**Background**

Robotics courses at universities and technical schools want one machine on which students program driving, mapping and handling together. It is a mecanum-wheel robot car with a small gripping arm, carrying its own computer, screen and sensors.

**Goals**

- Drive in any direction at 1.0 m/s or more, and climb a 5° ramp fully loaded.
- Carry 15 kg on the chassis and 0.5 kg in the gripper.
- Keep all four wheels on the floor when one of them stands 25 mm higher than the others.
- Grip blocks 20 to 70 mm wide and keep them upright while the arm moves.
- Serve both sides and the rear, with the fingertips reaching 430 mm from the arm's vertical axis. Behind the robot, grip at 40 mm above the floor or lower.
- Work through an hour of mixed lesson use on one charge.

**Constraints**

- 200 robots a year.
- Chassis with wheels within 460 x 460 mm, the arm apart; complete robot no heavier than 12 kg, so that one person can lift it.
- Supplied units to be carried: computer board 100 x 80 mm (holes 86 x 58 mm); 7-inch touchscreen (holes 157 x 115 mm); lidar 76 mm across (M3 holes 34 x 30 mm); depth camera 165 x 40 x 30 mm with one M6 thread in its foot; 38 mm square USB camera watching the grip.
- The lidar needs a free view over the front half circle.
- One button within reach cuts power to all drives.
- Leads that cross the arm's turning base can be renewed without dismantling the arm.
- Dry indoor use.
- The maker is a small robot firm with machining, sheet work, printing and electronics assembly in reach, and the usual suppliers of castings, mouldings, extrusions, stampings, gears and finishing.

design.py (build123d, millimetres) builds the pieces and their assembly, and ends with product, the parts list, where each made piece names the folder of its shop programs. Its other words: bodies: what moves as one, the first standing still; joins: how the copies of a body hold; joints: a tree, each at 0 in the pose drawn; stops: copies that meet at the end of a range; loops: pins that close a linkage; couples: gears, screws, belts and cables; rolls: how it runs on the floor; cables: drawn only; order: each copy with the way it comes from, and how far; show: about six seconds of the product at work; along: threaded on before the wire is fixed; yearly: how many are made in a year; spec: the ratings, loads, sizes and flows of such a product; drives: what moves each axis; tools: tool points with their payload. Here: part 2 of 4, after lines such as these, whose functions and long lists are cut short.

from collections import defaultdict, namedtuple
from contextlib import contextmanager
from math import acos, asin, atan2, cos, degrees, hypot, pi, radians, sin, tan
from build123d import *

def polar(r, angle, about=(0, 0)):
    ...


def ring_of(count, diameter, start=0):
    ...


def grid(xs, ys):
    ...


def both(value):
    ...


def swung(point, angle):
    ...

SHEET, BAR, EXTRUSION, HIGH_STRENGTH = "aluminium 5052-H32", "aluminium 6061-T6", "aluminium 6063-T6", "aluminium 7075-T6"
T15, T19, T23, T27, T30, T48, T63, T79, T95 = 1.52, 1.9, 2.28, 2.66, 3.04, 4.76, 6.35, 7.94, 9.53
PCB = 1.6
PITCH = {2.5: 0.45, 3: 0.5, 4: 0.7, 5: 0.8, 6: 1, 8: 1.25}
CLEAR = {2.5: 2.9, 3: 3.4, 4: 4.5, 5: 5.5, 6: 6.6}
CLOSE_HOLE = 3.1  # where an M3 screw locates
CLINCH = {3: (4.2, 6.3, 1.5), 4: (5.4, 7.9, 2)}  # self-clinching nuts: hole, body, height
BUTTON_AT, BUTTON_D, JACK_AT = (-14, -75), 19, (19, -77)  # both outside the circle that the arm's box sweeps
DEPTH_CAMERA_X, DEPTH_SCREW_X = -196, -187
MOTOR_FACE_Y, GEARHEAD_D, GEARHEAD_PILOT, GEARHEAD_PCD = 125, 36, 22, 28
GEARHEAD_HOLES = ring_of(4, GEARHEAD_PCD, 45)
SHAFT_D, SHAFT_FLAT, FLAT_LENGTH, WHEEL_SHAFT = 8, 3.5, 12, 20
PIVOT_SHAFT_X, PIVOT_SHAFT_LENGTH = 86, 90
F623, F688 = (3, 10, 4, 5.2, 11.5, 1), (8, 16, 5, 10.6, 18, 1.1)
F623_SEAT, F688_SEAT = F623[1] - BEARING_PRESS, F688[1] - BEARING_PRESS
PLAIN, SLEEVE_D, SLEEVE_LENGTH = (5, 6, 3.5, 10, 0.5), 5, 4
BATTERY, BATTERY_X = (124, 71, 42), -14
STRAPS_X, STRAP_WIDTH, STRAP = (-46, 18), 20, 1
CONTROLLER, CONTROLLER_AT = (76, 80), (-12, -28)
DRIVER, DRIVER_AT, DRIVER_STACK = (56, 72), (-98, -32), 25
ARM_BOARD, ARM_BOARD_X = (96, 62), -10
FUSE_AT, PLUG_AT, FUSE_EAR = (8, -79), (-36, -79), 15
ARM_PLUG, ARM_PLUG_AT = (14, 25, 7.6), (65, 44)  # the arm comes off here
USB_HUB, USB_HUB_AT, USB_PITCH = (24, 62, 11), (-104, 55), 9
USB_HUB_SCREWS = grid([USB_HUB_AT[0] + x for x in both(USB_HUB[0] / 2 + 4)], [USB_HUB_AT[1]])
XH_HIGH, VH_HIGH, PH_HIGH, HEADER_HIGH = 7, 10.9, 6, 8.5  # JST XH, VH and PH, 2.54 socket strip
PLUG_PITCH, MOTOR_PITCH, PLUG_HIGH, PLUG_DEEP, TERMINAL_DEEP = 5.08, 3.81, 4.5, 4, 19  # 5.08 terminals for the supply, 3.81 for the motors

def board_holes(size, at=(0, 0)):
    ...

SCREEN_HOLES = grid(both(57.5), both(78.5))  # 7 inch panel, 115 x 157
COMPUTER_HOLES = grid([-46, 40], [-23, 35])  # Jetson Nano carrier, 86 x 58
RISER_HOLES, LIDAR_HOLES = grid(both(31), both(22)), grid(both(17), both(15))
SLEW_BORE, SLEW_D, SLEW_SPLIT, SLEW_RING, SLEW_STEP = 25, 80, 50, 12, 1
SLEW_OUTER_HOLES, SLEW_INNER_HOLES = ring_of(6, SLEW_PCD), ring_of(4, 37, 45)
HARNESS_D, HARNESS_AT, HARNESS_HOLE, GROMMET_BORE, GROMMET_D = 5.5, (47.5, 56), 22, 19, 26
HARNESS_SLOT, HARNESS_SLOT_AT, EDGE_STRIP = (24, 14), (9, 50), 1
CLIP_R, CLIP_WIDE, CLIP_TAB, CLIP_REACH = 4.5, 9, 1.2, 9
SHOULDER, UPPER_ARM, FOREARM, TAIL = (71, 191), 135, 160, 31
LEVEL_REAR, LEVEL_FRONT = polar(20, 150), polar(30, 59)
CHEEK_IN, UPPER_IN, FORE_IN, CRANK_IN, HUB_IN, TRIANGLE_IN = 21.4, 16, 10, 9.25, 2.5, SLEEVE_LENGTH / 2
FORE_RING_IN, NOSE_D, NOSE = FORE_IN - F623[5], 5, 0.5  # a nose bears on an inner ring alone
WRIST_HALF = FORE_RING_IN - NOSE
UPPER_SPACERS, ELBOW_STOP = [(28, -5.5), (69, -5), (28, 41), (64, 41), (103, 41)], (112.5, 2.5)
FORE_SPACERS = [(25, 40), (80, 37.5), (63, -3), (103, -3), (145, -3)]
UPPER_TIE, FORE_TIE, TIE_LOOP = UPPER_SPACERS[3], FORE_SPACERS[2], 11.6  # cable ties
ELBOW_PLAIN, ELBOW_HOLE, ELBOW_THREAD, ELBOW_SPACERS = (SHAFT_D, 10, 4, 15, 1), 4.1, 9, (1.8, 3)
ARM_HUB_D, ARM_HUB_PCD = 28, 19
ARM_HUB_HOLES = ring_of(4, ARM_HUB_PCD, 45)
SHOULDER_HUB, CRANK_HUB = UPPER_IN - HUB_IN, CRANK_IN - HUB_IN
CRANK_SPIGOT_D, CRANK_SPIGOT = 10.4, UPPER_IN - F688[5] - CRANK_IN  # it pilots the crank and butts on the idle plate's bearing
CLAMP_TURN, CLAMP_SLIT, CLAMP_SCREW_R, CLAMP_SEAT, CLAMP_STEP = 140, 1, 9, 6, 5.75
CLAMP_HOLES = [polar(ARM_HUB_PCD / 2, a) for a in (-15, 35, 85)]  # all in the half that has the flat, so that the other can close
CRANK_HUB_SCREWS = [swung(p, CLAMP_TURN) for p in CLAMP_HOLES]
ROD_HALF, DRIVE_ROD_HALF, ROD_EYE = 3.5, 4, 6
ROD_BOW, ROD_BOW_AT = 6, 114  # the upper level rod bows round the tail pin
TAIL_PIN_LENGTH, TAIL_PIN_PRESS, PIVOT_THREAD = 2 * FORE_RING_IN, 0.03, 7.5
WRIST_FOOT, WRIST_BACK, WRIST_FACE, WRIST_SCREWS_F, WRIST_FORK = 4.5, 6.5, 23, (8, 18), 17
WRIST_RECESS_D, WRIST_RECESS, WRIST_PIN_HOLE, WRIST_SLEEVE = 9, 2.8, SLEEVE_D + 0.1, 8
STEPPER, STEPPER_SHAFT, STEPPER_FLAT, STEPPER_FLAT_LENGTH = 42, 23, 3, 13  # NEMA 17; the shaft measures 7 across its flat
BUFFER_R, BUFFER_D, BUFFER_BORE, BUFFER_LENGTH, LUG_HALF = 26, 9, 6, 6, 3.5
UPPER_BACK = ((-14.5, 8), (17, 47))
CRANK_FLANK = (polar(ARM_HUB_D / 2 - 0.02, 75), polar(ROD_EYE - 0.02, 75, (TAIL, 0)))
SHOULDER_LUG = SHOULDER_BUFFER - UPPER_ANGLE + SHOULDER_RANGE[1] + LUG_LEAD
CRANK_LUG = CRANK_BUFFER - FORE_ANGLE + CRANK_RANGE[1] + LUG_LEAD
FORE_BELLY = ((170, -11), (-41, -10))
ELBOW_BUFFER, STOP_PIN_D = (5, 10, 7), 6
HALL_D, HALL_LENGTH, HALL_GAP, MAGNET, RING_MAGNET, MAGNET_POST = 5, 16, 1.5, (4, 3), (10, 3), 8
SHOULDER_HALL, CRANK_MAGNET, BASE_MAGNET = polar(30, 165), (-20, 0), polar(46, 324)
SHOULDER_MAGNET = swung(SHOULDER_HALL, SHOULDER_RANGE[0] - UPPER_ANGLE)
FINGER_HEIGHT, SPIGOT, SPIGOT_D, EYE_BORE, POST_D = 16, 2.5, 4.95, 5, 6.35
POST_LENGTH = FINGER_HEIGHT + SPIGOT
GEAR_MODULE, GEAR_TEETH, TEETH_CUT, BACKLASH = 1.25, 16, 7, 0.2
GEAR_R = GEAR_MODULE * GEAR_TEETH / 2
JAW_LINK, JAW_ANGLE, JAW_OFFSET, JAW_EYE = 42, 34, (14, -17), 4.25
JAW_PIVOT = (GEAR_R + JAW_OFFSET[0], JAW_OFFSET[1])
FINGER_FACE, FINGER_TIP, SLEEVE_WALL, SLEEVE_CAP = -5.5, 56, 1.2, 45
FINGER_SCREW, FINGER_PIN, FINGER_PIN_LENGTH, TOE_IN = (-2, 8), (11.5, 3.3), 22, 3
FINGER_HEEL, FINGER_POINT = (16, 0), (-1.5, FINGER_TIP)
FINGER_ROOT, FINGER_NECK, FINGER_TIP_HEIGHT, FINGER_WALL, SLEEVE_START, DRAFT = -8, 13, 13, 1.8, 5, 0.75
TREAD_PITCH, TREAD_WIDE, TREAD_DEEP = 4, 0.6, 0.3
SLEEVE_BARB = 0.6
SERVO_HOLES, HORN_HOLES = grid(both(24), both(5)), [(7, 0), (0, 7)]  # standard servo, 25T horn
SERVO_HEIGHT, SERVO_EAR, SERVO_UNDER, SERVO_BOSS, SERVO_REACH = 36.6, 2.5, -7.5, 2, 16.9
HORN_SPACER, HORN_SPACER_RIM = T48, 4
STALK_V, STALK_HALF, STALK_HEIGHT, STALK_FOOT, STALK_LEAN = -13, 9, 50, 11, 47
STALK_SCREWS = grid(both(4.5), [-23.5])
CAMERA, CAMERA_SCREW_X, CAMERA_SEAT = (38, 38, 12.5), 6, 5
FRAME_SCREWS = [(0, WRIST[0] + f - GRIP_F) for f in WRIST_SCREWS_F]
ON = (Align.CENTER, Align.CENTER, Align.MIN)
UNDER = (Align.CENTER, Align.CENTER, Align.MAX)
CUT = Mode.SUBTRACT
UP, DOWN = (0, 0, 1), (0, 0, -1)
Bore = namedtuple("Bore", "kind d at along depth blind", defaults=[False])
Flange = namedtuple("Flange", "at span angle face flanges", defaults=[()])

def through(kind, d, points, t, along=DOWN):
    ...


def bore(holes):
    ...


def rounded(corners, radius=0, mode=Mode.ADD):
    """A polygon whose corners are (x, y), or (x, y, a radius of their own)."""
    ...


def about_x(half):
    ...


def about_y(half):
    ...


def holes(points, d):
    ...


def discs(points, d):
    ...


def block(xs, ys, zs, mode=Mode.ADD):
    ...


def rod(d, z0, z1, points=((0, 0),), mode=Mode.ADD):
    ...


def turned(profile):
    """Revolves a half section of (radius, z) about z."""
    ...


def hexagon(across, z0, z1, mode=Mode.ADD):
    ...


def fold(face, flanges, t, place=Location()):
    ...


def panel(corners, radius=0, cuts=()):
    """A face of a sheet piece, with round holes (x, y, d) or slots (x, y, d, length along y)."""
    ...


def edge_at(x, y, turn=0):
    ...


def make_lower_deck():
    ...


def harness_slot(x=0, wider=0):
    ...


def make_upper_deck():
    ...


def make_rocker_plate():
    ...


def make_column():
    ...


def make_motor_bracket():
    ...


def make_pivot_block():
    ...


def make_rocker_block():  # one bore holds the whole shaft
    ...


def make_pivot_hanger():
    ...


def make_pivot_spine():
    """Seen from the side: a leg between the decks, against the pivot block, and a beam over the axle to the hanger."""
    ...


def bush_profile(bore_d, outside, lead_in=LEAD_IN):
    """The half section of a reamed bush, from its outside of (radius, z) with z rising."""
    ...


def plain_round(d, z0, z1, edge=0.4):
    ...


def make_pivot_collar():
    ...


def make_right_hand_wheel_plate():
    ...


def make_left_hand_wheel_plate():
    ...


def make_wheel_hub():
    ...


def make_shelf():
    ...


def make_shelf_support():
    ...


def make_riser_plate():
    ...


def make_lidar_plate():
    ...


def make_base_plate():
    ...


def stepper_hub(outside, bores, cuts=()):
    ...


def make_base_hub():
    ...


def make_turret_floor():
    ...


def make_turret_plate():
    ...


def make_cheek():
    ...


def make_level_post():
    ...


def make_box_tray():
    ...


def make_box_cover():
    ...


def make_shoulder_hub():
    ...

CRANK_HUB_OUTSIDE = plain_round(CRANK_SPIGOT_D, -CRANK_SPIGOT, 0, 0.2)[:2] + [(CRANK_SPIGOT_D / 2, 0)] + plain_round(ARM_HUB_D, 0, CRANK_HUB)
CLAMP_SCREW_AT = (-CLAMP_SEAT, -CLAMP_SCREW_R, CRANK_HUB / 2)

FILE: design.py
CRANK_HUB_BORES = through("tap", 3, CLAMP_HOLES, CRANK_HUB) + [Bore("drill", CLEAR[3], CLAMP_SCREW_AT, (1, 0, 0), CLAMP_SEAT - CLAMP_SLIT / 2),
                                                               Bore("tap", 3, (CLAMP_SLIT / 2, *CLAMP_SCREW_AT[1:]), (1, 0, 0), ARM_HUB_D / 2 - 2)]


def make_crank_hub():
    slit, step = (both(CLAMP_SLIT / 2), (-ARM_HUB_D, 0)), ((-ARM_HUB_D, -CLAMP_SEAT), (-ARM_HUB_D, -CLAMP_STEP))
    return stepper_hub(CRANK_HUB_OUTSIDE, CRANK_HUB_BORES, [slit, step])


def magnet_seat(point):
    return through("drill", MAGNET[0] + 0.1, [point], T30)


def lug(angle):
    with Locations(polar(BUFFER_R / 2, angle)):
        SlotCenterToCenter(BUFFER_R, 2 * LUG_HALF, rotation=angle)


ELBOW_BORES = through("drill", ELBOW_HOLE, [(UPPER_ARM, 0)], T30) + through("drill", CLOSE_HOLE, [ELBOW_STOP], T30)
DRIVEN_PLATE_BORES = ELBOW_BORES + through("drill", SHAFT_D + 0.2, [(0, 0)], T30) + through("sink", 3, ARM_HUB_HOLES, T30) + magnet_seat(SHOULDER_MAGNET)
IDLE_PLATE_BORES = ELBOW_BORES + through("ream", F688_SEAT, [(0, 0)], T30)


def upper_arm_plate(bores, lug_angle=None):
    with BuildPart() as p:
        with BuildSketch():
            rounded([(-14.5, -14.5, 14), (8, -14.5, 8), (15, -10.5, 8), (124, -9.5, 6), (130, -12.5, 8), (148, -12.5, 12), (148, 12, 12), (132, 20, 15),
                     (110, 47, 8), (*UPPER_BACK[1], 5), (*UPPER_BACK[0], 14)])
            rounded([(111, 5), (91, 30), (44, 30), (27, 5)], 1.6, CUT)
            if lug_angle:
                lug(lug_angle)
            holes(UPPER_SPACERS, CLEAR[3])
        extrude(amount=T30)
        bore(bores)
    return p.part


def make_driven_arm_plate():
    return upper_arm_plate(DRIVEN_PLATE_BORES, SHOULDER_LUG)


def make_idle_arm_plate():
    return upper_arm_plate(IDLE_PLATE_BORES)


FOREARM_BORES = through("ream", F623_SEAT, [(-TAIL, 0), (FOREARM, 0)], T30) + through("ream", F688_SEAT, [(0, 0)], T30)


def make_forearm_plate():
    with BuildPart() as p:
        with BuildSketch():
            rounded([(*FORE_BELLY[1], 9), (*FORE_BELLY[0], 10), (170, 8, 14), (157, 25, 20), (80, 42.5, 30), (0, 46, 7), (-41, 5, 9)])
            rounded([(15, 5), (59, 5), (59, 31), (28, 31), (15, 18)], 3, CUT)
            rounded([(69, 5), (143, 4), (143, 16), (69, 31)], 3, CUT)
            holes(FORE_SPACERS, CLEAR[3])
        extrude(amount=T30)
        bore(FOREARM_BORES)
    return p.part


def bar(length, half, eyes):
    """The outline of a link along x, with an eye at each end."""
    with Locations((length / 2, 0)):
        Rectangle(length, 2 * half)
    for x, r in zip((0, length), eyes):
        discs([(x, 0)], 2 * r)


CRANK_BORES = (through("tap", 3, [(-TAIL, 0)], T30) + through("drill", CRANK_SPIGOT_D + 0.1, [(0, 0)], T30) + through("sink", 3, CRANK_HUB_SCREWS, T30, UP)
               + magnet_seat(CRANK_MAGNET))


def make_crank():
    with BuildPart() as p:
        with BuildSketch():
            discs([(0, 0)], ARM_HUB_D)
            discs([(-TAIL, 0)], 2 * ROD_EYE)
            rounded(about_x([(-x, y) for x, y in CRANK_FLANK]))
            lug(CRANK_LUG)
        extrude(amount=T30)
        bore(CRANK_BORES)
    return p.part


DRIVE_ROD_BORES = through("ream", PLAIN[1], [(0, 0)], T27, UP) + through("ream", NOSE_D, [(UPPER_ARM, 0)], T27)


def make_drive_rod():
    with BuildPart() as p:
        with BuildSketch():
            bar(UPPER_ARM, DRIVE_ROD_HALF, (ROD_EYE, ROD_EYE))
        extrude(amount=T27)
        bore(DRIVE_ROD_BORES)
    return p.part


def level_rod_bores(length):
    return through("ream", PLAIN[1], [(0, 0), (length, 0)], T30)


def make_upper_level_rod():
    with BuildPart() as p:
        with BuildSketch():
            rounded([(0, -ROD_HALF), (ROD_BOW_AT, -ROD_HALF - ROD_BOW, 19), (UPPER_ARM, -ROD_HALF), (UPPER_ARM, ROD_HALF), (ROD_BOW_AT, ROD_HALF - ROD_BOW, 12), (0, ROD_HALF)])
            discs([(0, 0), (UPPER_ARM, 0)], 2 * ROD_EYE)
        extrude(amount=T30)
        bore(level_rod_bores(UPPER_ARM))
    return p.part


def make_fore_level_rod():
    with BuildPart() as p:
        with BuildSketch():
            bar(FOREARM, ROD_HALF, (ROD_EYE, ROD_EYE))
        extrude(amount=T30)
        bore(level_rod_bores(FOREARM))
    return p.part


PLAIN_TRIANGLE_BORES = through("ream", ELBOW_PLAIN[1], [(0, 0)], T30, UP) + through("sink", 3, [LEVEL_REAR, LEVEL_FRONT], T30, UP)
TAPPED_TRIANGLE_BORES = through("ream", ELBOW_PLAIN[1], [(0, 0)], T30) + through("tap", 3, [LEVEL_REAR, LEVEL_FRONT], T30)


def triangle(bores):
    with BuildPart() as p:
        with BuildSketch():
            rounded([(5, -13, 7.5), (25, 36, 4.5), (-30, 10, 4.5)])
        extrude(amount=T30)
        bore(bores)
    return p.part


def make_plain_triangle():
    return triangle(PLAIN_TRIANGLE_BORES)


def make_tapped_triangle():
    return triangle(TAPPED_TRIANGLE_BORES)


def pivot_taps(z0, z1):
    return [Bore("tap", 3, (0, 0, z), way, PIVOT_THREAD, True) for z, way in ((z0, UP), (z1, DOWN))]


TAIL_PIN_NOSE = plain_round(NOSE_D + TAIL_PIN_PRESS, 0, TAIL_PIN_LENGTH, 0.2)  # the drive rod is pressed onto the long nose
TAIL_PIN_STEPS = (NOSE + T27, TAIL_PIN_LENGTH - NOSE)
TAIL_PIN_OUTSIDE = [*TAIL_PIN_NOSE[:2], (TAIL_PIN_NOSE[1][0], TAIL_PIN_STEPS[0]), *grid([POST_D / 2], TAIL_PIN_STEPS), (TAIL_PIN_NOSE[1][0], TAIL_PIN_STEPS[1]), *TAIL_PIN_NOSE[2:]]


def tapped_pin(outside):
    core, length = (3 - PITCH[3]) / 2, outside[-1][1]
    with BuildPart() as p:
        turned([(core, 0), *outside, (core, length)])
        bore(pivot_taps(0, length))
    return p.part


def make_tail_pin():
    return tapped_pin(TAIL_PIN_OUTSIDE)


STOP_PIN_SEATS = plain_round(ELBOW_BUFFER[0], 0, 2 * UPPER_IN, 0.2)
STOP_PIN_STEPS = (ELBOW_BUFFER[2], 2 * UPPER_IN - ELBOW_BUFFER[2])
STOP_PIN_OUTSIDE = [*STOP_PIN_SEATS[:2], (ELBOW_BUFFER[0] / 2, STOP_PIN_STEPS[0]), *grid([STOP_PIN_D / 2], STOP_PIN_STEPS), (ELBOW_BUFFER[0] / 2, STOP_PIN_STEPS[1]), *STOP_PIN_SEATS[2:]]


def make_elbow_stop_pin():
    return tapped_pin(STOP_PIN_OUTSIDE)


WRIST_CROWN = LEVEL_FRONT[1] + 7.5
WRIST_OUTLINE = [(WRIST_FACE, -WRIST_FOOT, 1), (WRIST_FACE, WRIST_CROWN, 7.4), (8, WRIST_CROWN, 7.4), (8, 10, 12), (-WRIST_BACK, 5, 5), (-WRIST_BACK, -WRIST_FOOT, 5)]
WRIST_BORES = [Bore("tap", 3, (f, -WRIST_FOOT, 0), (0, 1, 0), 7, True) for f in WRIST_SCREWS_F] + pivot_taps(*both(FORE_RING_IN))


def wrist_outline():
    with BuildSketch() as s:
        rounded(WRIST_OUTLINE)
    return s.sketch


def make_wrist_bracket():
    with BuildPart() as p:
        extrude(wrist_outline(), WRIST_HALF, both=True)
        rod(NOSE_D, *both(FORE_RING_IN))
        rod(3 - PITCH[3], *both(FORE_RING_IN), mode=CUT)
        rod(3, *both(WRIST_HALF), [LEVEL_FRONT], CUT)
        block((0, WRIST_FACE + 1), (WRIST_FORK, WRIST_CROWN + 1), both(TRIANGLE_IN), CUT)
        rod(WRIST_PIN_HOLE, 0, WRIST_HALF, [LEVEL_FRONT], CUT)
        rod(WRIST_RECESS_D, WRIST_HALF - WRIST_RECESS, WRIST_HALF, [LEVEL_FRONT], CUT)
        bore(WRIST_BORES)
    return p.part


# ---------------------------------------------------------------- gripper

JAW_PIVOTS = grid(both(JAW_PIVOT[0]), [JAW_PIVOT[1]])
GRIPPER_FRAME_BORES = through("tap", 3, SERVO_HOLES, T30) + through("drill", CLOSE_HOLE, JAW_PIVOTS, T30)
KEEL_BORES = through("drill", CLOSE_HOLE, JAW_PIVOTS + [(GEAR_R, 0)], T19)
FINGER_PLATE_BORES = through("drill", CLOSE_HOLE, [(0, 0), JAW_OFFSET, FINGER_SCREW], T19) + through("drill", 3, [FINGER_PIN], T19)


def make_gripper_frame():
    with BuildPart() as p:
        with BuildSketch():
            rounded(about_y([(WRIST_HALF, -50), (WRIST_HALF, -30), (29, -22), (29, 14)]), 3)
            Rectangle(40.6, 20.6, mode=CUT)
            holes(FRAME_SCREWS + STALK_SCREWS, CLEAR[3])
        extrude(amount=T30)
        bore(GRIPPER_FRAME_BORES)
    return p.part


def make_gripper_keel():
    x, y = JAW_PIVOT
    with BuildPart() as p:
        with BuildSketch():
            rounded([(-x - 4.5, y - 4.5), (x + 4.5, y - 4.5), (x + 4.5, y + 4.5), (GEAR_R + 4, 5), (GEAR_R - 5, 5), (GEAR_R - 7, y + 4.5), (-x - 4.5, y + 4.5)], 4)
        extrude(amount=T19)
        bore(KEEL_BORES)
    return p.part


def make_finger_plate():
    with BuildPart() as p:
        with BuildSketch():
            rounded([swung((FINGER_FACE, FINGER_ROOT), TOE_IN), (11, -22), (19, -22), (19, -10), (13, 12.5), swung((FINGER_FACE, 12.5), TOE_IN)], 3.5)
        extrude(amount=T19)
        bore(FINGER_PLATE_BORES)
    return p.part


JAW_LINK_BORES = through("ream", EYE_BORE, [(0, 0), (JAW_LINK, 0)], T23)


def make_jaw_link():
    with BuildPart() as p:
        with BuildSketch():
            bar(JAW_LINK, 2.75, (JAW_EYE, JAW_EYE))
        extrude(amount=T23)
        bore(JAW_LINK_BORES)
    return p.part


GEAR_ROOT, GEAR_TIP, GEAR_BASE = GEAR_R - 1.25 * GEAR_MODULE, GEAR_R + GEAR_MODULE, GEAR_R * cos(radians(20))


def tooth_half_angle(r):
    def involute(radius):
        a = acos(GEAR_BASE / max(radius, GEAR_BASE))
        return tan(a) - a
    return degrees((pi * GEAR_MODULE - BACKLASH) / (4 * GEAR_R) + involute(GEAR_R) - involute(r))


def toothed_link_outline(first_tooth):
    """The link along x; its involute teeth run clockwise from first_tooth, and a lobe lies toward +y."""
    with BuildSketch() as s:
        Circle(GEAR_ROOT)
        bar(JAW_LINK, 4, (4.1, JAW_EYE))
        discs([HORN_HOLES[1]], 6)
        for k in range(TEETH_CUT):
            middle = first_tooth - 360 * k / GEAR_TEETH
            with BuildLine():
                flanks = [[polar(r, middle + side * tooth_half_angle(r)) for r in (GEAR_ROOT - 0.3, GEAR_BASE, GEAR_R, GEAR_TIP)] for side in both(1)]
                for root, *face in flanks:
                    Line(root, face[0])
                    ThreePointArc(*face)
                Line(flanks[0][0], flanks[1][0])
                Line(flanks[0][-1], flanks[1][-1])
            make_face()
    return s.sketch


MESH = -90 - JAW_ANGLE  # where the other gear lies, seen from a link as drawn
TOOTH = 360 / GEAR_TEETH
SERVO_LINK_TOOTH, IDLER_LINK_TOOTH = MESH + 3.25 * TOOTH, MESH + 2.75 * TOOTH
TOOTHED_END = through("ream", EYE_BORE, [(JAW_LINK, 0)], T23)
SERVO_LINK_BORES = TOOTHED_END + through("drill", 3.2, [(0, 0)] + HORN_HOLES, T23)
IDLER_LINK_BORES = TOOTHED_END + through("ream", EYE_BORE, [(0, 0)], T23)


def toothed_link(first_tooth, bores):
    with BuildPart() as p:
        extrude(toothed_link_outline(first_tooth), T23)
        bore(bores)
    return p.part


def make_servo_link():
    return toothed_link(SERVO_LINK_TOOTH, SERVO_LINK_BORES)


def make_idler_link():
    return toothed_link(IDLER_LINK_TOOTH, IDLER_LINK_BORES)


HORN_SPACER_BORES = through("drill", 3.2, [(0, 0)] + HORN_HOLES, HORN_SPACER)


def make_horn_spacer():
    with BuildPart() as p:
        with BuildSketch():
            rounded([(0, 0), *HORN_HOLES])
            offset(amount=HORN_SPACER_RIM)
        extrude(amount=HORN_SPACER)
        bore(HORN_SPACER_BORES)
    return p.part


POST_BORE = CLOSE_HOLE
POST_OUTSIDE = [(SPIGOT_D / 2 - 0.2, 0), (SPIGOT_D / 2, 0.2), (SPIGOT_D / 2, SPIGOT), (POST_D / 2, SPIGOT), (POST_D / 2, POST_LENGTH - SPIGOT),
                (SPIGOT_D / 2, POST_LENGTH - SPIGOT), (SPIGOT_D / 2, POST_LENGTH - 0.2), (SPIGOT_D / 2 - 0.2, POST_LENGTH)]
IDLER_PIN_LENGTH = SPIGOT + 2
IDLER_PIN_OUTSIDE = POST_OUTSIDE[:4] + [(POST_D / 2, IDLER_PIN_LENGTH)]


def make_gripper_post():
    with BuildPart() as p:
        turned([(POST_BORE / 2, 0), *POST_OUTSIDE, (POST_BORE / 2, POST_LENGTH)])
    return p.part


def make_idler_pin():
    with BuildPart() as p:
        turned([(1.5, 0), *IDLER_PIN_OUTSIDE, (1.5, IDLER_PIN_LENGTH)])
    return p.part


def finger_back(v):
    """How far out the finger's back lies, at v along it."""
    return FINGER_HEEL[0] + (FINGER_POINT[0] - FINGER_HEEL[0]) * (v - FINGER_HEEL[1]) / (FINGER_POINT[1] - FINGER_HEEL[1])


def finger_taper(skin=0):
    """Trims a finger's top and bottom, which close in toward its tip."""
    root, tip = FINGER_HEIGHT / 2 + skin, FINGER_TIP_HEIGHT / 2 + skin
    beyond_tip = tip + (tip - root) * 5 / (FINGER_TIP - FINGER_NECK)
    with BuildSketch(Plane.YZ) as profile:
        rounded(about_x([(-12, root), (FINGER_NECK, root), (FINGER_TIP + 5, beyond_tip)]))
    extrude(profile.sketch, 30, both=True, mode=Mode.INTERSECT)


def solid_finger(skin=0):
    """A finger without its windows."""
    with BuildPart() as p:
        with BuildSketch():
            rounded([(FINGER_FACE, FINGER_ROOT), FINGER_HEEL, FINGER_POINT, (FINGER_FACE, FINGER_TIP)], 1)
        extrude(amount=FINGER_HEIGHT / 2 + 1, both=True, taper=DRAFT)
        finger_taper(skin)
    return p.part


def make_finger():
    wall, slant, blank = FINGER_WALL, 3, solid_finger()
    with BuildPart() as p:
        add(blank)
        with BuildSketch():
            for v in (13.5, 21.5, 29.5, 37.5):
                rounded([(FINGER_FACE + wall, v), (finger_back(v + slant) - wall, v + slant), (finger_back(v + 6.2 + slant) - wall, v + 6.2 + slant), (FINGER_FACE + wall, v + 6.2)], 0.6)
            rounded([(5, 0.5), (8, 6), (finger_back(7) - wall, 7), (finger_back(14.5) - wall, 14.5), (2.2, 12.4), (2.2, 5.5)], 0.6)
            rounded([(FINGER_FACE + wall, 45.5), (finger_back(47.5) - wall, 47.5), (finger_back(51) - wall, 51), (FINGER_FACE + wall, 51)], 0.6)  # it keys the sleeve's cap
        extrude(amount=FINGER_HEIGHT / 2 + 1, both=True, taper=-DRAFT, mode=CUT)
        for d, point in ((POST_D + 0.15, (0, 0)), (3.2, FINGER_SCREW), (3, FINGER_PIN)):
            rod(d, *both(FINGER_HEIGHT), [swung(point, -TOE_IN)], CUT)
    return p.part


def make_finger_sleeve():
    """Moulded apart and pulled on over the tip: a cap, and a pad whose lips hook behind the face wall with a barb in every window."""
    face, inner, end = FINGER_FACE - SLEEVE_WALL, FINGER_FACE + FINGER_WALL + SLEEVE_WALL, FINGER_TIP + SLEEVE_WALL
    wrap, finger, hollow = FINGER_NECK + 1, make_finger(), solid_finger(-SLEEVE_BARB)
    with BuildPart() as p:
        with BuildSketch():
            rounded([(face, wrap), (inner, wrap), (inner, SLEEVE_CAP), (finger_back(SLEEVE_CAP) + SLEEVE_WALL, SLEEVE_CAP), (finger_back(end) + SLEEVE_WALL, end, 1.5), (face, end, 1.5)])
        extrude(amount=FINGER_HEIGHT, both=True)
        block((face, FINGER_FACE + 0.5), (SLEEVE_START, wrap), both(FINGER_HEIGHT / 2 - 0.1))
        finger_taper(SLEEVE_WALL)
        with BuildSketch(Plane.YZ.offset(face)) as tread:
            with Locations(((SLEEVE_START + FINGER_TIP) / 2, 0)):
                for slope in both(45):
                    with GridLocations(TREAD_PITCH, 0, 17, 1):
                        Rectangle(2 * FINGER_HEIGHT, TREAD_WIDE, rotation=slope)
                Rectangle(FINGER_TIP - SLEEVE_START - 3, FINGER_TIP_HEIGHT, mode=Mode.INTERSECT)
        extrude(tread.sketch, TREAD_DEEP, dir=(1, 0, 0), mode=CUT)
        add(finger, mode=CUT)
        add(hollow, mode=CUT)
    return p.part


def camera_stalk_sheet():
    seat = panel(about_y([(STALK_HALF, 0), (STALK_HALF, 10, 2)]), 0, [(x, CAMERA_SEAT, CLEAR[2.5]) for x in both(CAMERA_SCREW_X)])
    stem = panel(about_y([(STALK_HALF, 0), (STALK_HALF, STALK_HEIGHT)]))
    foot = panel(about_y([(STALK_HALF, 0), (STALK_HALF, -STALK_FOOT, 2)]), 0, [(x, v - STALK_V + 2 * T19, CLEAR[3]) for x, v in STALK_SCREWS])
    return foot, [Flange(edge_at(0, 0), both(STALK_HALF), 90, stem, [Flange(edge_at(0, STALK_HEIGHT), both(STALK_HALF), STALK_LEAN, seat)])]


def make_camera_stalk():
    with BuildPart() as p:
        fold(*camera_stalk_sheet(), T19)
    return p.part


# ---------------------------------------------------------------- circuit boards, bare

BOARD_HOLE, BOARD_CORNER = 3.2, 3


def board(size):
    with BuildPart() as p:
        with BuildSketch():
            RectangleRounded(*size, BOARD_CORNER)
            holes(board_holes(size), BOARD_HOLE)
        extrude(amount=PCB)
    return p.part

def make_controller_board():
    return board(CONTROLLER)


def make_driver_board():
    return board(DRIVER)


def make_arm_board():
    return board(ARM_BOARD)


# ---------------------------------------------------------------- bought units

SEAM = 0.4  # where two parts of a bought case meet


def seams(outline, heights):
    """Grooves round a case, whose outline lies on z = 0."""
    band = outline - offset(outline, -SEAM, mode=Mode.PRIVATE)
    for z in heights:
        extrude(Pos(0, 0, z) * band, SEAM / 2, both=True, mode=CUT)


def gearhead_face(depth):
    rod(GEARHEAD_PILOT - 0.05, 0, 2)
    rod(SHAFT_D + 0.2, -depth, 2, mode=CUT)
    rod(3, -7, 0, GEARHEAD_HOLES, CUT)


def output_shaft(length, flat, flat_length):
    """A planetary head's output: the shaft with its flat, on the last planet carrier."""
    with BuildPart() as p:
        turned([(0, -19.5), (5, -19.5), (5, -27), (13, -27), (13, -11.5), (SHAFT_D / 2, -11.5), (SHAFT_D / 2, length - 0.5), (SHAFT_D / 2 - 0.5, length), (0, length)])
        block((flat, 5), both(5), (length - flat_length, length), CUT)
    return p.part


def make_wheel_gearhead():
    with BuildPart() as p:
        with BuildSketch() as outline:
            Circle(GEARHEAD_D / 2)
        extrude(amount=-34)
        seams(outline.sketch, (-7, -30))
        rod(30, -34, -11, mode=CUT)
        gearhead_face(11)
    return p.part


def make_wheel_motor():
    with BuildPart() as p:
        turned([(2.1, -34), (18, -34), (19, -35), (19, -91), (2.1, -91), (2.1, -86), (13, -86), (13, -38), (2.1, -38)])
    return p.part


def make_wheel_encoder():
    with BuildPart() as p:
        turned([(16, -91), (18, -91), (18, -93), (19, -93), (19, -109), (17, -111), (0, -111), (0, -109), (16, -109)])
    return p.part


def make_wheel_rotor():
    with BuildPart() as p:
        rod(4, -103, -20)
        rod(9, -32, -20)  # sun gear
        rod(25, -76, -42)  # armature
        rod(10, -84, -76)  # commutator
        rod(24, -100, -99)  # code disc
    return p.part


def make_wheel_shaft():
    return output_shaft(WHEEL_SHAFT, SHAFT_FLAT, FLAT_LENGTH)


def stepper_outline(z):
    h, c = STEPPER / 2, 4
    with BuildSketch(Plane.XY.offset(z)) as s:
        rounded(about_y([(h - c, -h), (h, c - h), (h, h - c), (h - c, h)]), 1)
    return s.sketch


STEPPER_TIES = grid(both(15.5), both(15.5))  # NEMA 17


def make_stepper_gearhead():
    with BuildPart() as p:
        rod(GEARHEAD_D, -11, 0)
        rod(32, -31, -11)
        extrude(stepper_outline(-35), 4)
        rod(28, -35, -11, mode=CUT)
        gearhead_face(11)
        rod(3, -35, -31, STEPPER_TIES, CUT)
        rod(5.8, -33.5, -31, STEPPER_TIES, CUT)
    return p.part


def make_stepper_ring_gear():
    with BuildPart() as p:
        turned([(16, -31), (GEARHEAD_D / 2, -31), (GEARHEAD_D / 2, -11), (16, -11)])
    return p.part


def make_stepper_stator():
    with BuildPart() as p:
        extrude(stepper_outline(-75), 40)
        seams(stepper_outline(0), (-66, -43))  # end bells
        block(both(8), (STEPPER / 2, STEPPER / 2 + 3), (-48, -38))  # lead socket
        rod(26, -69, -41, mode=CUT)
        rod(5.2, -75, -35, mode=CUT)
        rod(3, -75, -35, STEPPER_TIES, CUT)
        rod(5.8, -75, -73, STEPPER_TIES, CUT)
        rod(2.5, -75, -72, ring_of(2, 19), CUT)
    return p.part


def make_stepper_ties():
    with BuildPart() as p:
        rod(3, -73, -43)
        rod(5.5, -75, -73)
        block(both(1.6), both(0.4), (-75, -74), CUT)
        block(both(0.4), both(1.6), (-75, -74), CUT)
    return p.part


def make_gearhead_screw():
    with BuildPart() as p:
        rod(3, -41.5, -33.5)
        rod(5.5, -33.5, -30.5)
        hexagon(2.5, -32, -30.5, CUT)
    return p.part


def make_stepper_brake():
    """It stands on the stator and closes on the rotor's rear end."""
    with BuildPart() as p:
        turned([(2.6, -75), (18, -75), (18, -104), (17, -105), (0, -105), (0, -89), (2.6, -89)])
    return p.part


def make_stepper_rotor():
    with BuildPart() as p:
        rod(5, -88, -20)
        rod(9, -33, -20)  # sun gear
        rod(25.4, -68, -42)
    return p.part


def make_stepper_shaft():
    return output_shaft(STEPPER_SHAFT, STEPPER_FLAT, STEPPER_FLAT_LENGTH)


def make_slewing_outer_ring():
    with BuildPart() as p:
        turned([(SLEW_SPLIT / 2 + 0.1, 0), *plain_round(SLEW_D, 0, SLEW_RING), (SLEW_SPLIT / 2 + 0.1, SLEW_RING)])
        rod(3, 0, SLEW_RING, SLEW_OUTER_HOLES, CUT)
    return p.part


def make_slewing_inner_ring():
    with BuildPart() as p:
        turned(bush_profile(SLEW_BORE, plain_round(SLEW_SPLIT, SLEW_STEP, SLEW_RING + SLEW_STEP)))
        rod(3, 4, SLEW_RING + SLEW_STEP, SLEW_INNER_HOLES, CUT)
    return p.part


def outer_ring(size):
    """Its flange stands on z = 0, on the face of the plate."""
    _, outside, width, inner, flange_d, flange = size
    with BuildPart() as p:
        turned([(inner / 2 + 0.05, flange - width + 0.2), (outside / 2 - 1, flange - width + 0.2), (outside / 2 - 1, flange - width), (outside / 2 - 0.2, flange - width),
                (outside / 2, flange - width + 0.2), (outside / 2, 0), (flange_d / 2, 0), (flange_d / 2, flange), (outside / 2 - 1, flange), (outside / 2 - 1, flange - 0.2),
                (inner / 2 + 0.05, flange - 0.2)])
    return p.part


def inner_ring(size):
    bore_d, _, width, inner, _, flange = size
    with BuildPart() as p:
        rod(inner, flange - width, flange)
        Hole(bore_d / 2)
    return p.part


def make_plain_bearing(size):
    """Its flange stands on z = 0, on the face of the link."""
    bore_d, outside, length, flange_d, flange = size
    r, tight = (bore_d + 0.05) / 2, (outside + 0.04) / 2
    with BuildPart() as p:
        turned([(r, flange - length), (tight - 0.2, flange - length), (tight, flange - length + 0.3), (tight, 0), (flange_d / 2, 0), (flange_d / 2, flange), (r, flange)])
    return p.part


def make_hall_switch():
    """Its sensing face is on z = 0, and its lead leaves at the top."""
    with BuildPart() as p:
        turned([(0, 0), *plain_round(HALL_D, 0, HALL_LENGTH), (0, HALL_LENGTH)])
    return p.part


def make_magnet():
    with BuildPart() as p:
        rod(MAGNET[0], 0, MAGNET[1])
    return p.part


def make_ring_magnet():
    with BuildPart() as p:
        rod(RING_MAGNET[0], 0, RING_MAGNET[1])
        bore(through("sink", 3, [(0, 0)], RING_MAGNET[1]))
    return p.part


def make_pivot_shaft():
    with BuildPart() as p:
        turned([(0, 0), *plain_round(SHAFT_D, 0, PIVOT_SHAFT_LENGTH, 0.5), (0, PIVOT_SHAFT_LENGTH)])
    return p.part


def make_elbow_axle():
    with BuildPart() as p:
        turned([(0, -UPPER_IN), *plain_round(SHAFT_D, *both(UPPER_IN), 0.5), (0, UPPER_IN)])
        bore([Bore("tap", 4, (0, 0, z), way, ELBOW_THREAD, True) for z, way in zip(both(UPPER_IN), (UP, DOWN))])
    return p.part


def make_servo():
    with BuildPart() as p:
        with BuildSketch() as outline:
            RectangleRounded(40, 20, 1.5)
        extrude(Pos(0, 0, SERVO_UNDER) * outline.sketch, SERVO_HEIGHT)
        chamfer(p.edges().group_by(Axis.Z)[-1], 1.2)
        seams(outline.sketch, (SERVO_EAR + 2, SERVO_UNDER + SERVO_HEIGHT - 4))
        block(both(13), (9.8, 10), (SERVO_EAR + 5, SERVO_UNDER + SERVO_HEIGHT - 6), CUT)  # label recess
        block(both(27.5), both(9), (0, SERVO_EAR))
        block(both(25), both(0.75), (SERVO_EAR, SERVO_EAR + 1.5))  # a rib on each ear
        rod(13, SERVO_UNDER - SERVO_BOSS, SERVO_UNDER, [(-GEAR_R, 0)])
        rod(6, SERVO_UNDER - SERVO_BOSS, SERVO_UNDER + 5, [(-GEAR_R, 0)], CUT)
        rod(6, SERVO_UNDER + SERVO_HEIGHT - 0.4, SERVO_UNDER + SERVO_HEIGHT, mode=CUT)  # recess in the end cap
        rod(CLEAR[3], 0, SERVO_EAR, SERVO_HOLES, CUT)
        rod(3.8, SERVO_UNDER + SERVO_HEIGHT - 1.5, SERVO_UNDER + SERVO_HEIGHT, grid(both(16), both(6)), CUT)
        rod(3, SERVO_UNDER + SERVO_HEIGHT - 1.5, SERVO_UNDER + SERVO_HEIGHT - 0.4, grid(both(16), both(6)))  # case screws
    return p.part


def make_servo_horn():
    """The splined output with its horn, from the horn's face."""
    with BuildPart() as p:
        rod(19.5, 0, 2.5)
        rod(9, 2.5, 6.5)
        rod(5.9, 6.5, SERVO_REACH + SERVO_UNDER + 4.8)
        rod(3, 0, 8, mode=CUT)
        rod(3, 0, 2.5, ring_of(4, 14), CUT)
    return p.part


def make_wrist_camera():
    """It stands on its lower end face, with the lens toward +y."""
    wide, high, thick = CAMERA
    with BuildPart() as p:
        Box(wide, thick, high, align=ON)
        fillet(p.edges(), 0.8)
        with Locations(Plane((0, thick / 2, high / 2), z_dir=(0, 1, 0))):
            Cone(1, 2.2, 1.2, align=UNDER, mode=CUT)
            with Locations((0, 0, -2)):  # the front cover's seam
                Box(wide + 1, high + 1, SEAM, mode=CUT)
                Box(wide - 2 * SEAM, high - 2 * SEAM, SEAM)
        rod(2.5, 0, 6, grid(both(CAMERA_SCREW_X), [0]), CUT)
    return p.part


DEPTH_BODY, DEPTH_Z = (40, 165, 30), 36
DEPTH_LENSES = (33, -18, -43)


def make_depth_camera():
    deep, wide, high = DEPTH_BODY
    with BuildPart() as p:
        with BuildSketch(Plane.YZ):
            with Locations((0, DEPTH_Z)):
                SlotOverall(wide, high)
        extrude(amount=deep)
        fillet(p.edges().filter_by(Plane.YZ), 1.5)
        with BuildSketch(Plane.YZ):
            with Locations((0, 8.5)):
                SlotOverall(63, 17)
        extrude(amount=deep)
        block((12, 30), both(14), (16, DEPTH_Z))
        with BuildSketch(Plane.YZ):
            with Locations((0, DEPTH_Z)):
                SlotOverall(wide - 6, high - 6)
            with Locations((0, 8.5)):
                SlotOverall(59, 13)
        extrude(amount=0.4, mode=CUT)
        with BuildSketch(Plane.YZ):
            discs([(y, DEPTH_Z + 1) for y in DEPTH_LENSES], 14)
            discs([(20, DEPTH_Z + dz) for dz in (-4, 6)], 3.5)
            discs([(y, DEPTH_Z + 1) for y in (60, -68)], 2)
        extrude(amount=2, mode=CUT)
        rod(6, 0, 10, [(DEPTH_SCREW_X - DEPTH_CAMERA_X, 0)], CUT)
    return p.part


def make_depth_lens():
    with BuildPart() as p:
        turned([(0, 0), (7, 0), (7, 1.2), (3, 1.2), (2.5, 0.6), (0, 0.6)])
    return p.part


def make_lidar():
    with BuildPart() as p:
        turned([(0, 0), (36.5, 0), (38, 1.5), (38, 20), (35.5, 20), (35.5, 21.5), (36.8, 21.5), (36.8, 38), (34, 41), (0, 41)])
        with Locations(Plane((36.8, 0, 30), z_dir=(1, 0, 0))):
            with Locations((0, 12), (0, -12)):
                Cylinder(4.5, 6, align=UNDER, mode=CUT)  # emitter and receiver
        rod(3, 0, 7, LIDAR_HOLES, CUT)
    return p.part


def make_computer_board():
    with BuildPart() as p:
        with BuildSketch():
            RectangleRounded(100, 80, 3)
            holes(COMPUTER_HOLES, 2.75)
        extrude(amount=PCB)
        block((-42, 28), (-20, 25), (PCB, PCB + 8))  # module in its socket
        block((-48, -39), (-41, -27), (PCB, PCB + 11))  # supply socket
        with Locations(Plane((-43.5, -41, PCB + 5.5), z_dir=(0, -1, 0))):
            Cylinder(3.2, 9, align=UNDER, mode=CUT)
            Cylinder(1, 9, align=UNDER)
        block((37, 44), (-41, -35), (PCB, PCB + 2.8))  # micro USB
        block((37.5, 43.5), (-41, -37), (PCB + 0.5, PCB + 2.3), CUT)
        block((-49, -44), (-16, 4), (PCB, PCB + 6))  # camera sockets
        block((-49, -44), (8, 28), (PCB, PCB + 6))
        block((43.5, 48.5), (-20, 31), (PCB, PCB + 8.5))  # 40-pin header
    return p.part


def make_computer_heat_sink():
    with BuildPart() as p:
        with BuildSketch(Plane.YZ.offset(-41)):
            with Locations((0, 3)):
                Rectangle(40, 6)
            for k in range(-4, 5):
                rounded([(3.6 * k - 0.8, 5), (3.6 * k + 0.8, 5), (4.85 * k + 0.6, 24), (4.85 * k - 0.6, 24)])
        extrude(amount=59)
    return p.part


def make_computer_sockets():
    ports = [((-36, -19), 17, 2), ((-16, -1), 16, 2), ((2, 17), 16, 2), ((19, 35), 13.5, 1)]  # video, USB, USB, network
    with BuildPart() as p:
        block((-36, 35), (-38, -27), (0, 1))
        for (x0, x1), high, count in ports:
            block((x0, x1), (-42, -26), (0, high))
            for k in range(count):
                roof = high * (k + 1) / count - 1
                block((x0 + 1, x1 - 1), (-42, -33), (high * k / count + 1.3, roof), CUT)
                if count > 1:
                    block((x0 + 2, x1 - 2), (-41.5, -33), (roof - 2.4, roof - 0.6))  # tongue
    return p.part


def make_screen_board():
    with BuildPart() as p:
        with BuildSketch():
            rounded(about_y([(62, -82.5), (62, -74.5), (53.5, -74.5), (53.5, 74.5), (62, 74.5), (62, 82.5)]), 2)
            holes(SCREEN_HOLES, 3.2)
        extrude(amount=PCB)
        for x, wide, high in ((-34, 9, 3), (-14, 12, 5), (6, 8, 3), (21, 8, 3), (38, 15, 6)):  # switch, sound, touch, supply, HDMI
            block((x - wide / 2, x + wide / 2), (-83.5, -74), (-high, 0))
            block((x - wide / 2 + 0.6, x + wide / 2 - 0.6), (-83.5, -82), (0.6 - high, -0.6), CUT)
    return p.part


def make_screen_panel():
    with BuildPart() as p:
        Box(100, 165, 6, align=ON)
        with BuildSketch(Plane.XY.offset(4.2)):
            Rectangle(100, 165)
            Rectangle(99, 164, mode=CUT)
        extrude(amount=0.6, mode=CUT)
        block((-43, 45), both(77), (5.9, 6), CUT)
        for y in ((-14, 17), (-52, -20)):  # flex tails of the display and of the touch glass
            block((-52, -49), y, (0, 4))
        fillet(p.edges().filter_by(Axis.Y).group_by(Axis.X)[0].group_by(Axis.Z)[-1], 1.8)
    return p.part


def make_battery():
    with BuildPart() as p:
        Box(*BATTERY, align=ON)
        fillet(p.edges().filter_by(Axis.X), 3)
    return p.part


def make_battery_strap():
    y0, y1, z0, z1 = -BATTERY[1] / 2, BATTERY[1] / 2, -T23, BATTERY[2]
    with BuildPart() as p:
        with BuildSketch(Plane.YZ):
            rounded([(y0 - STRAP, z0 - STRAP, STRAP), (y1 + STRAP, z0 - STRAP, STRAP), (y1 + STRAP, z1 + STRAP, 3 + STRAP), (y0 - STRAP, z1 + STRAP, 3 + STRAP)])
            rounded([(y0, z0), (y1, z0), (y1, z1, 3), (y0, z1, 3)], 0, CUT)
        extrude(amount=STRAP_WIDTH / 2, both=True)
    return p.part


def make_power_button():
    with BuildPart() as p:
        turned([(0, -22), (7.5, -22), (8, -21), (8, -16), (7.5, -16), (7.5, -14), (8, -14), (8, -12), (BUTTON_D / 2, -12), (BUTTON_D / 2, 0), (12, 0), (12, 1), (10, 2.5), (8.2, 2.5), (8.2, 1.5), (7.5, 1.5), (7.5, 2.5), (0, 2.5)])
    return p.part


def make_contact_block():
    with BuildPart() as p:
        with BuildSketch() as outline:
            RectangleRounded(20, 20, 1)
        extrude(Pos(0, 0, -42) * outline.sketch, 29)
        seams(outline.sketch, (-36,))
        rod(16.1, -22, -13, mode=CUT)
        for s in both(1):  # two latches
            block((s * 7.6, s * 8.2), both(1.5), (-16, -14.1))
    return p.part


def make_charging_socket():
    with BuildPart() as p:
        turned([(0, -13), (3.25, -13), (3.25, -8), (4, -8), (4, 0), (5, 0), (5, 2), (2.8, 2), (2.8, -7), (1, -7), (1, 1), (0, 1)])
    return p.part


def make_dust_cap():
    with BuildPart() as p:
        turned([(4.85, 0), (7.5, 0), (7.5, 4), (6, 5), (0, 5), (0, 2), (4.85, 2)])
        block((-13, -6), both(2.5), (2.5, 4))
        with BuildSketch(Plane.XZ):
            with Locations((11, 4)):
                Circle(4)
                Circle(2.8, mode=CUT)
        extrude(amount=2, both=True)
        block((6, 8), both(2), (2.5, 4))
    return p.part


def make_fuse_holder():
    with BuildPart() as p:
        block(both(10), both(7), (0, 9))
        block(both(6), both(3), (9, 12))
        block((10, 19), both(4), (0, 2))
        rod(CLEAR[3], 0, 2, [(FUSE_EAR, 0)], CUT)
    return p.part


def make_battery_plug():
    with BuildPart() as p:
        Box(20, 13, 8, align=ON)
        with GridLocations(2.5, 13, 7, 2):
            Box(1, 1, 8, align=ON, mode=CUT)
    return p.part


def make_arm_plug():
    """Both halves, latched; the leads leave at the ends."""
    with BuildPart() as p:
        with BuildSketch(Plane.XZ) as outline:
            with Locations((0, ARM_PLUG[2] / 2)):
                Rectangle(ARM_PLUG[0], ARM_PLUG[2])
        extrude(outline.sketch, ARM_PLUG[1] / 2, both=True)
        block(both(1.7), (3, 11), (ARM_PLUG[2], ARM_PLUG[2] + 3))  # latch
    return p.part


def make_plug_tie():
    """It goes round the arm's plug and through the deck."""
    x, z = ARM_PLUG[0] / 2, ARM_PLUG[2]
    with BuildPart() as p:
        with BuildSketch(Plane.XZ):
            rounded(about_y([(x + STRAP, -T23 - STRAP), (x + STRAP, z + STRAP)]), STRAP)
            rounded(about_y([(x, -T23), (x, z)]), 0, CUT)
        extrude(amount=1.25, both=True)
        block((x - 4, x), both(2), (z, z + 3.5))
    return p.part


def make_cable_clip():
    """The harness runs along y; the tab lies on z = 0, toward +x."""
    with BuildPart() as p:
        with BuildSketch(Plane.XZ):
            discs([(0, CLIP_R)], 2 * CLIP_R)
            Rectangle(CLIP_REACH + 4, CLIP_TAB, align=(Align.MIN, Align.MIN))
            holes([(0, CLIP_R)], HARNESS_D)
        extrude(amount=CLIP_WIDE / 2, both=True)
        rod(CLEAR[3], 0, CLIP_TAB, [(CLIP_REACH, 0)], CUT)
    return p.part


def make_supply_terminal():
    """From the middle of its pins; the leads come in from -y."""
    poles = grid(both(PLUG_PITCH / 2), [-15])
    with BuildPart() as p:
        block(both(6), (-10, 2), (0, 8.6))
        block(both(PLUG_PITCH), (-TERMINAL_DEEP, -10), (0, 15))
        rod(3.8, 13, 15, poles, CUT)
        for x, _ in poles:
            block((x - 1.6, x + 1.6), (-TERMINAL_DEEP, 2 - TERMINAL_DEEP), (PLUG_HIGH - 2, PLUG_HIGH + 2), CUT)
    return p.part


def make_radio_module():
    with BuildPart() as p:
        block(both(7.6), both(1.27), (0, HEADER_HIGH))
        block(both(8), (-1.27, 0.3), (HEADER_HIGH, 44))
        block(both(6.5), (-3, -1.27), (15, 42))
    return p.part


def make_display_module():
    with BuildPart() as p:
        block(both(5.1), both(1.27), (0, HEADER_HIGH))
        block(both(13.5), (-25.5, 1.5), (HEADER_HIGH, HEADER_HIGH + 1.2))
        block(both(13), (-22, -3), (HEADER_HIGH + 1.2, HEADER_HIGH + 2.8))
    return p.part


USB_PORTS = {name: (k - 2.5) * USB_PITCH for k, name in enumerate(("controller", "wrist camera", "lidar", "computer", "depth camera", "supply"))}


def make_usb_hub():
    wide, long, high = USB_HUB
    with BuildPart() as p:
        Box(wide, long, high, align=ON)
        block(both(wide / 2 + 8), both(5), (0, 2))
        rod(CLEAR[3], 0, 2, [(x - USB_HUB_AT[0], 0) for x, _ in USB_HUB_SCREWS], CUT)
        for y in USB_PORTS.values():
            block(both(6.25), (y - 2.55, y + 2.55), (high - 1, high), CUT)  # USB A
    return p.part


def make_grommet():
    inner, groove, outer = GROMMET_BORE / 2, HARNESS_HOLE / 2, GROMMET_D / 2
    with BuildPart() as p:
        turned([(inner, -1.5, 1), (outer, -1.5, 1), (outer, 0), (groove, 0), (groove, T15), (outer, T15), (outer, T15 + 1.5, 1), (inner, T15 + 1.5, 1)])
    return p.part


def make_edge_strip():
    """It lines the harness's slot through deck and base plate."""
    grip, lip, slot, way = T23 + T30, harness_slot(0, 2), harness_slot(), harness_slot(0, -EDGE_STRIP)
    with BuildPart() as p:
        extrude(slot, grip)
        for z in (-EDGE_STRIP, grip):
            extrude(Pos(0, 0, z) * lip, EDGE_STRIP)
        extrude(way, 2 * grip, both=True, mode=CUT)
    return p.part


def make_cable_tie():
    """It lies aslant round a spacer at the origin and the leads that cross it at +y."""
    with BuildPart() as p:
        with BuildSketch():
            with Locations((0, TIE_LOOP / 2 - 2.35)):
                RectangleRounded(TIE_LOOP + 1, TIE_LOOP + 2, 3)
                RectangleRounded(TIE_LOOP - 1, TIE_LOOP, 2, mode=CUT)
        extrude(amount=1.25, both=True)
        block(both(2), (-6.5, -3), both(2))
    return p.part


# ---------------------------------------------------------------- standard parts

HEADS = {"ISO4762": {3: (5.5, 3), 4: (7, 4), 5: (8.5, 5), 6: (10, 6)}, "ISO7380": {2.5: (4.7, 1.4), 3: (5.7, 1.65), 4: (7.6, 2.2)},
         "ISO10642": {3: (6.72, 1.86)}, "ISO7045": {3: (5.6, 2.4)}}
KINDS = {"Cap screw": "ISO4762", "Button screw": "ISO7380", "Countersunk screw": "ISO10642", "Pan screw": "ISO7045", "Set screw": "ISO4026"}
STUD = 6


def make_screw(kind, d, length):
    r, standard = d / 2, KINDS[kind]
    wide, high = HEADS[standard][d] if standard in HEADS else (d, 0)
    w = wide / 2
    head = {"ISO4762": [(r, 0), (w, 0), (w, 0.9 * high), (0.9 * w, high), (0, high)], "ISO10642": [(r, -high), (w, 0), (0, 0)], "ISO4026": [(r, 0), (0, 0)]}.get(
        standard, [(r, 0), (w, 0), (w, 0.15 * high), (0.9 * w, 0.45 * high), (0.45 * w, high), (0, high)])
    top = head[-1][1]
    with BuildPart() as p:
        turned([(0, -length), (0.77 * r, -length), (r, -length + 0.12 * d), *head])
        hexagon(0.8 * d if standard == "ISO4762" else 0.55 * d, top - 0.4 * d, top, CUT)
    return p.part


def make_nut(d, across, high, collar=0):
    with BuildPart() as p:
        hexagon(across, 0, high)
        if collar:
            rod(0.94 * across, high, high + collar)
        Hole(d / 2)
    return p.part


def make_ring(bore_d, outside, length):
    with BuildPart() as p:
        rod(outside, 0, length)
        Hole(bore_d / 2)
    return p.part


def make_clinch_nut(d):
    shank, body, high = CLINCH[d]
    with BuildPart() as p:
        turned([(d / 2, -0.9), (shank / 2, -0.9), (shank / 2, 0), (body / 2, 0), (body / 2, high), (d / 2, high)])
    return p.part


def socket_depth(length, stud):
    return min(9, length - 0.5) if stud else min(9, length / 2)


def make_standoff(d, length, stud):
    """A hex standoff on z = 0; its stud, if it has one, points down."""
    with BuildPart() as p:
        hexagon({2.5: 4.5, 3: 4.7, 4: 6}[d], 0, length)
        rod(d, length - socket_depth(length, stud), length, mode=CUT)
        rod(d, -STUD, 0) if stud else rod(d, 0, socket_depth(length, stud), mode=CUT)
    return p.part


# ---------------------------------------------------------------- how it goes together

places, makers, pieces = defaultdict(list), {}, {}
bodies, joins, joints, loops, couples, drives, stops = defaultdict(list, chassis=[]), [], [], [], [], [], []
steps = [[]]
PX, NX, NY = (1, 0, 0), (-1, 0, 0), (0, -1, 0)
FLIP = Rot(180, 0, 0)
STAINLESS, HARDENED = {"finish": "stainless steel"}, {"finish": "blackened steel"}
# Set screws, standoffs, plain nuts and screws in tapped holes go in with medium threadlocker.


def tidy(v):
    return [round(c, 4) + 0.0 for c in Vector(v)]


def origin(place, at=(0, 0, 0)):
    return tidy((place * Pos(*at)).position)


def axis(place, along=UP):
    return tidy(Vector(origin(place, along)) - place.position)


def place_copies(piece, where, body):
    names = []
    for place in where if isinstance(where, list) else [where]:
        places[piece].append(place)
        names.append(f"{piece}-{len(places[piece])}")
    bodies[body] += names
    return names


def step(names, way=None, travel=40, **more):
    steps[-1].append({"put": names, **({"from": tidy(way), "travel": travel} if steps[-1] and way else {}), **more})


def put(piece, where, body, way=None, travel=40, **more):
    """Places copies and makes that the next step; without a way they come in along their own z."""
    names = place_copies(piece, where, body)
    step(names, way or axis(places[piece][-1]), travel, **more)
    return names[0] if len(names) == 1 else names


@contextmanager
def group(name, way=None, travel=40, path=None):
    steps.append([])
    yield
    built = steps.pop()
    steps[-1].append({"group": name, "steps": built})
    way_in = {"path": path} if path else {"from": tidy(way), "travel": travel}
    steps[-1].append({"put": ["@" + name], **(way_in if any("put" in s for s in steps[-1]) else {})})


def at(points, z, place=Location(), turn=Location()):
    return [place * Pos(x, y, z) * turn for x, y in points]


def thread(d, a, b, male=False, pitch=None):
    return {"male": male, "d": d, "pitch": pitch or PITCH[d], "from": list(a), "to": list(b)}


def tapped(d, points, z0, z1):
    return [thread(d, (x, y, z0), (x, y, z1)) for x, y in points]


def buy(piece, maker, bought, **more):
    makers[piece], pieces[piece] = maker, {"bought": bought, **more}
    return piece


def screws(kind, d, length, where, body, room=8, grade=""):
    piece = buy(f"{kind} M{d}x{length}", lambda: make_screw(kind, d, length), f"{KINDS[kind]} M{d}x{length} {grade}".strip(), **(HARDENED if grade or kind == "Set screw" else STAINLESS))
    return put(piece, where, body, travel=length + room)


def locknuts(d, where, body):
    size = {3: (5.5, 2.4, 1.6), 4: (7, 3.2, 1.8)}[d]
    return put(buy(f"Locknut M{d}", lambda: make_nut(d, *size), f"ISO10511 M{d}", **STAINLESS), where, body, travel=12)


def nuts(where, body):
    return put(buy("Nut M3", lambda: make_nut(3, 5.5, 2.4), "ISO4032 M3", **STAINLESS), where, body, travel=8)


def washers(where, body):
    return put(buy("Washer M5", lambda: make_ring(5.3, 10, 1), "ISO7089 M5", **STAINLESS), where, body, travel=12)


def spacers(length, where, body, way=None, material="brass", travel=12, size=(3.2, SLEEVE_D)):
    piece = buy(f"{material.capitalize()} spacer {length:g} mm", lambda: make_ring(*size, length), f"{material} spacer sleeve {size[0]:g} x {size[1]:g} x {length:g}",
                material=material, finish="black plastic" if material == "nylon" else material)
    return put(piece, where, body, way, travel)


def standoffs(d, length, where, body, stud=False, material="brass"):
    deep = socket_depth(length, stud)
    threads = [thread(d, (0, 0, length), (0, 0, length - deep)), thread(d, (0, 0, 0), (0, 0, -STUD if stud else deep), stud)]
    piece = f"{material.capitalize()} {'stud ' if stud else ''}standoff M{d}x{length}"
    buy(piece, lambda: make_standoff(d, length, stud), f"{material} hex standoff M{d}x{length} {'male' if stud else 'female'}-female",
        material=material, finish="brass" if material == "brass" else "#e4e4d6 plastic", threads=threads)
    return put(piece, where, body, travel=15)


def bearing(size, place, seat, outer_body, inner_body):
    """Presses a flanged bearing into the copy named seat."""
    kind = "F623" if size == F623 else "F688"
    names = []
    for ring, maker, body in (("outer", outer_ring, outer_body), ("inner", inner_ring, inner_body)):
        piece = buy(f"{kind} {ring} ring", lambda maker=maker: maker(size), f"flanged ball bearing {kind}ZZ", material="steel", finish="steel")
        names += place_copies(piece, place, body)
    step(names, axis(place), 15)
    joins.append([names[0], seat, "press"])
    return names[1]


def plain_bearing(place, seat, body, piece="Plain bearing"):
    joins.append([put(piece, place, body, travel=10), seat, "press"])


def home_switch(face, nut_z, nut_turn=Location()):
    """Screwed in until it switches, and locked."""
    put("Hall switch", face, "turret", travel=25)
    put("Thin nut M5", face * Pos(0, 0, nut_z) * nut_turn, "turret", travel=15)


def hinge(name, on, moves, place, along=UP, **more):
    joints.append({"name": name, "type": "hinge", "on": on, "moves": moves, "at": origin(place), "axis": axis(place, along), **more})


def close_loop(first, second, place):
    loops.append({"between": [first, second], "at": origin(place), "axis": axis(place)})


def make(piece, maker, material, finish):
    makers[piece], pieces[piece] = maker, {"folder": piece.lower().replace(" ", "_"), "material": material, "finish": finish}


BRIGHT, BLACK = "aluminium", "black anodised"
for piece, maker in {"Lower deck": make_lower_deck, "Upper deck": make_upper_deck, "Rocker plate": make_rocker_plate, "Motor bracket": make_motor_bracket,
                     "Right hand wheel plate": make_right_hand_wheel_plate, "Left hand wheel plate": make_left_hand_wheel_plate, "Shelf": make_shelf,
                     "Riser plate": make_riser_plate, "Lidar plate": make_lidar_plate, "Box tray": make_box_tray, "Box cover": make_box_cover,
                     "Camera stalk": make_camera_stalk}.items():
    make(piece, maker, SHEET, BRIGHT)
for piece, maker in {"Pivot block": make_pivot_block, "Pivot hanger": make_pivot_hanger, "Pivot spine": make_pivot_spine, "Rocker block": make_rocker_block,
                     "Pivot collar": make_pivot_collar, "Wheel hub": make_wheel_hub,
                     "Shelf support": make_shelf_support, "Base plate": make_base_plate, "Base hub": make_base_hub, "Turret floor": make_turret_floor,
                     "Turret plate": make_turret_plate, "Cheek": make_cheek, "Level post": make_level_post,
                     "Driven arm plate": make_driven_arm_plate, "Idle arm plate": make_idle_arm_plate,
                     "Forearm plate": make_forearm_plate, "Crank": make_crank, "Drive rod": make_drive_rod, "Upper level rod": make_upper_level_rod,
                     "Fore level rod": make_fore_level_rod, "Plain triangle": make_plain_triangle, "Tapped triangle": make_tapped_triangle,
                     "Wrist bracket": make_wrist_bracket}.items():
    make(piece, maker, BAR, BRIGHT)
for piece, maker in {"Gripper keel": make_gripper_keel, "Finger plate": make_finger_plate, "Jaw link": make_jaw_link, "Horn spacer": make_horn_spacer}.items():
    make(piece, maker, BAR, BLACK)
for piece, maker in {"Gripper frame": make_gripper_frame, "Servo link": make_servo_link, "Idler link": make_idler_link}.items():
    make(piece, maker, HIGH_STRENGTH, BLACK)
make("Shoulder hub", make_shoulder_hub, HIGH_STRENGTH, BRIGHT)
make("Crank hub", make_crank_hub, HIGH_STRENGTH, BRIGHT)
make("Column", make_column, EXTRUSION, BRIGHT)
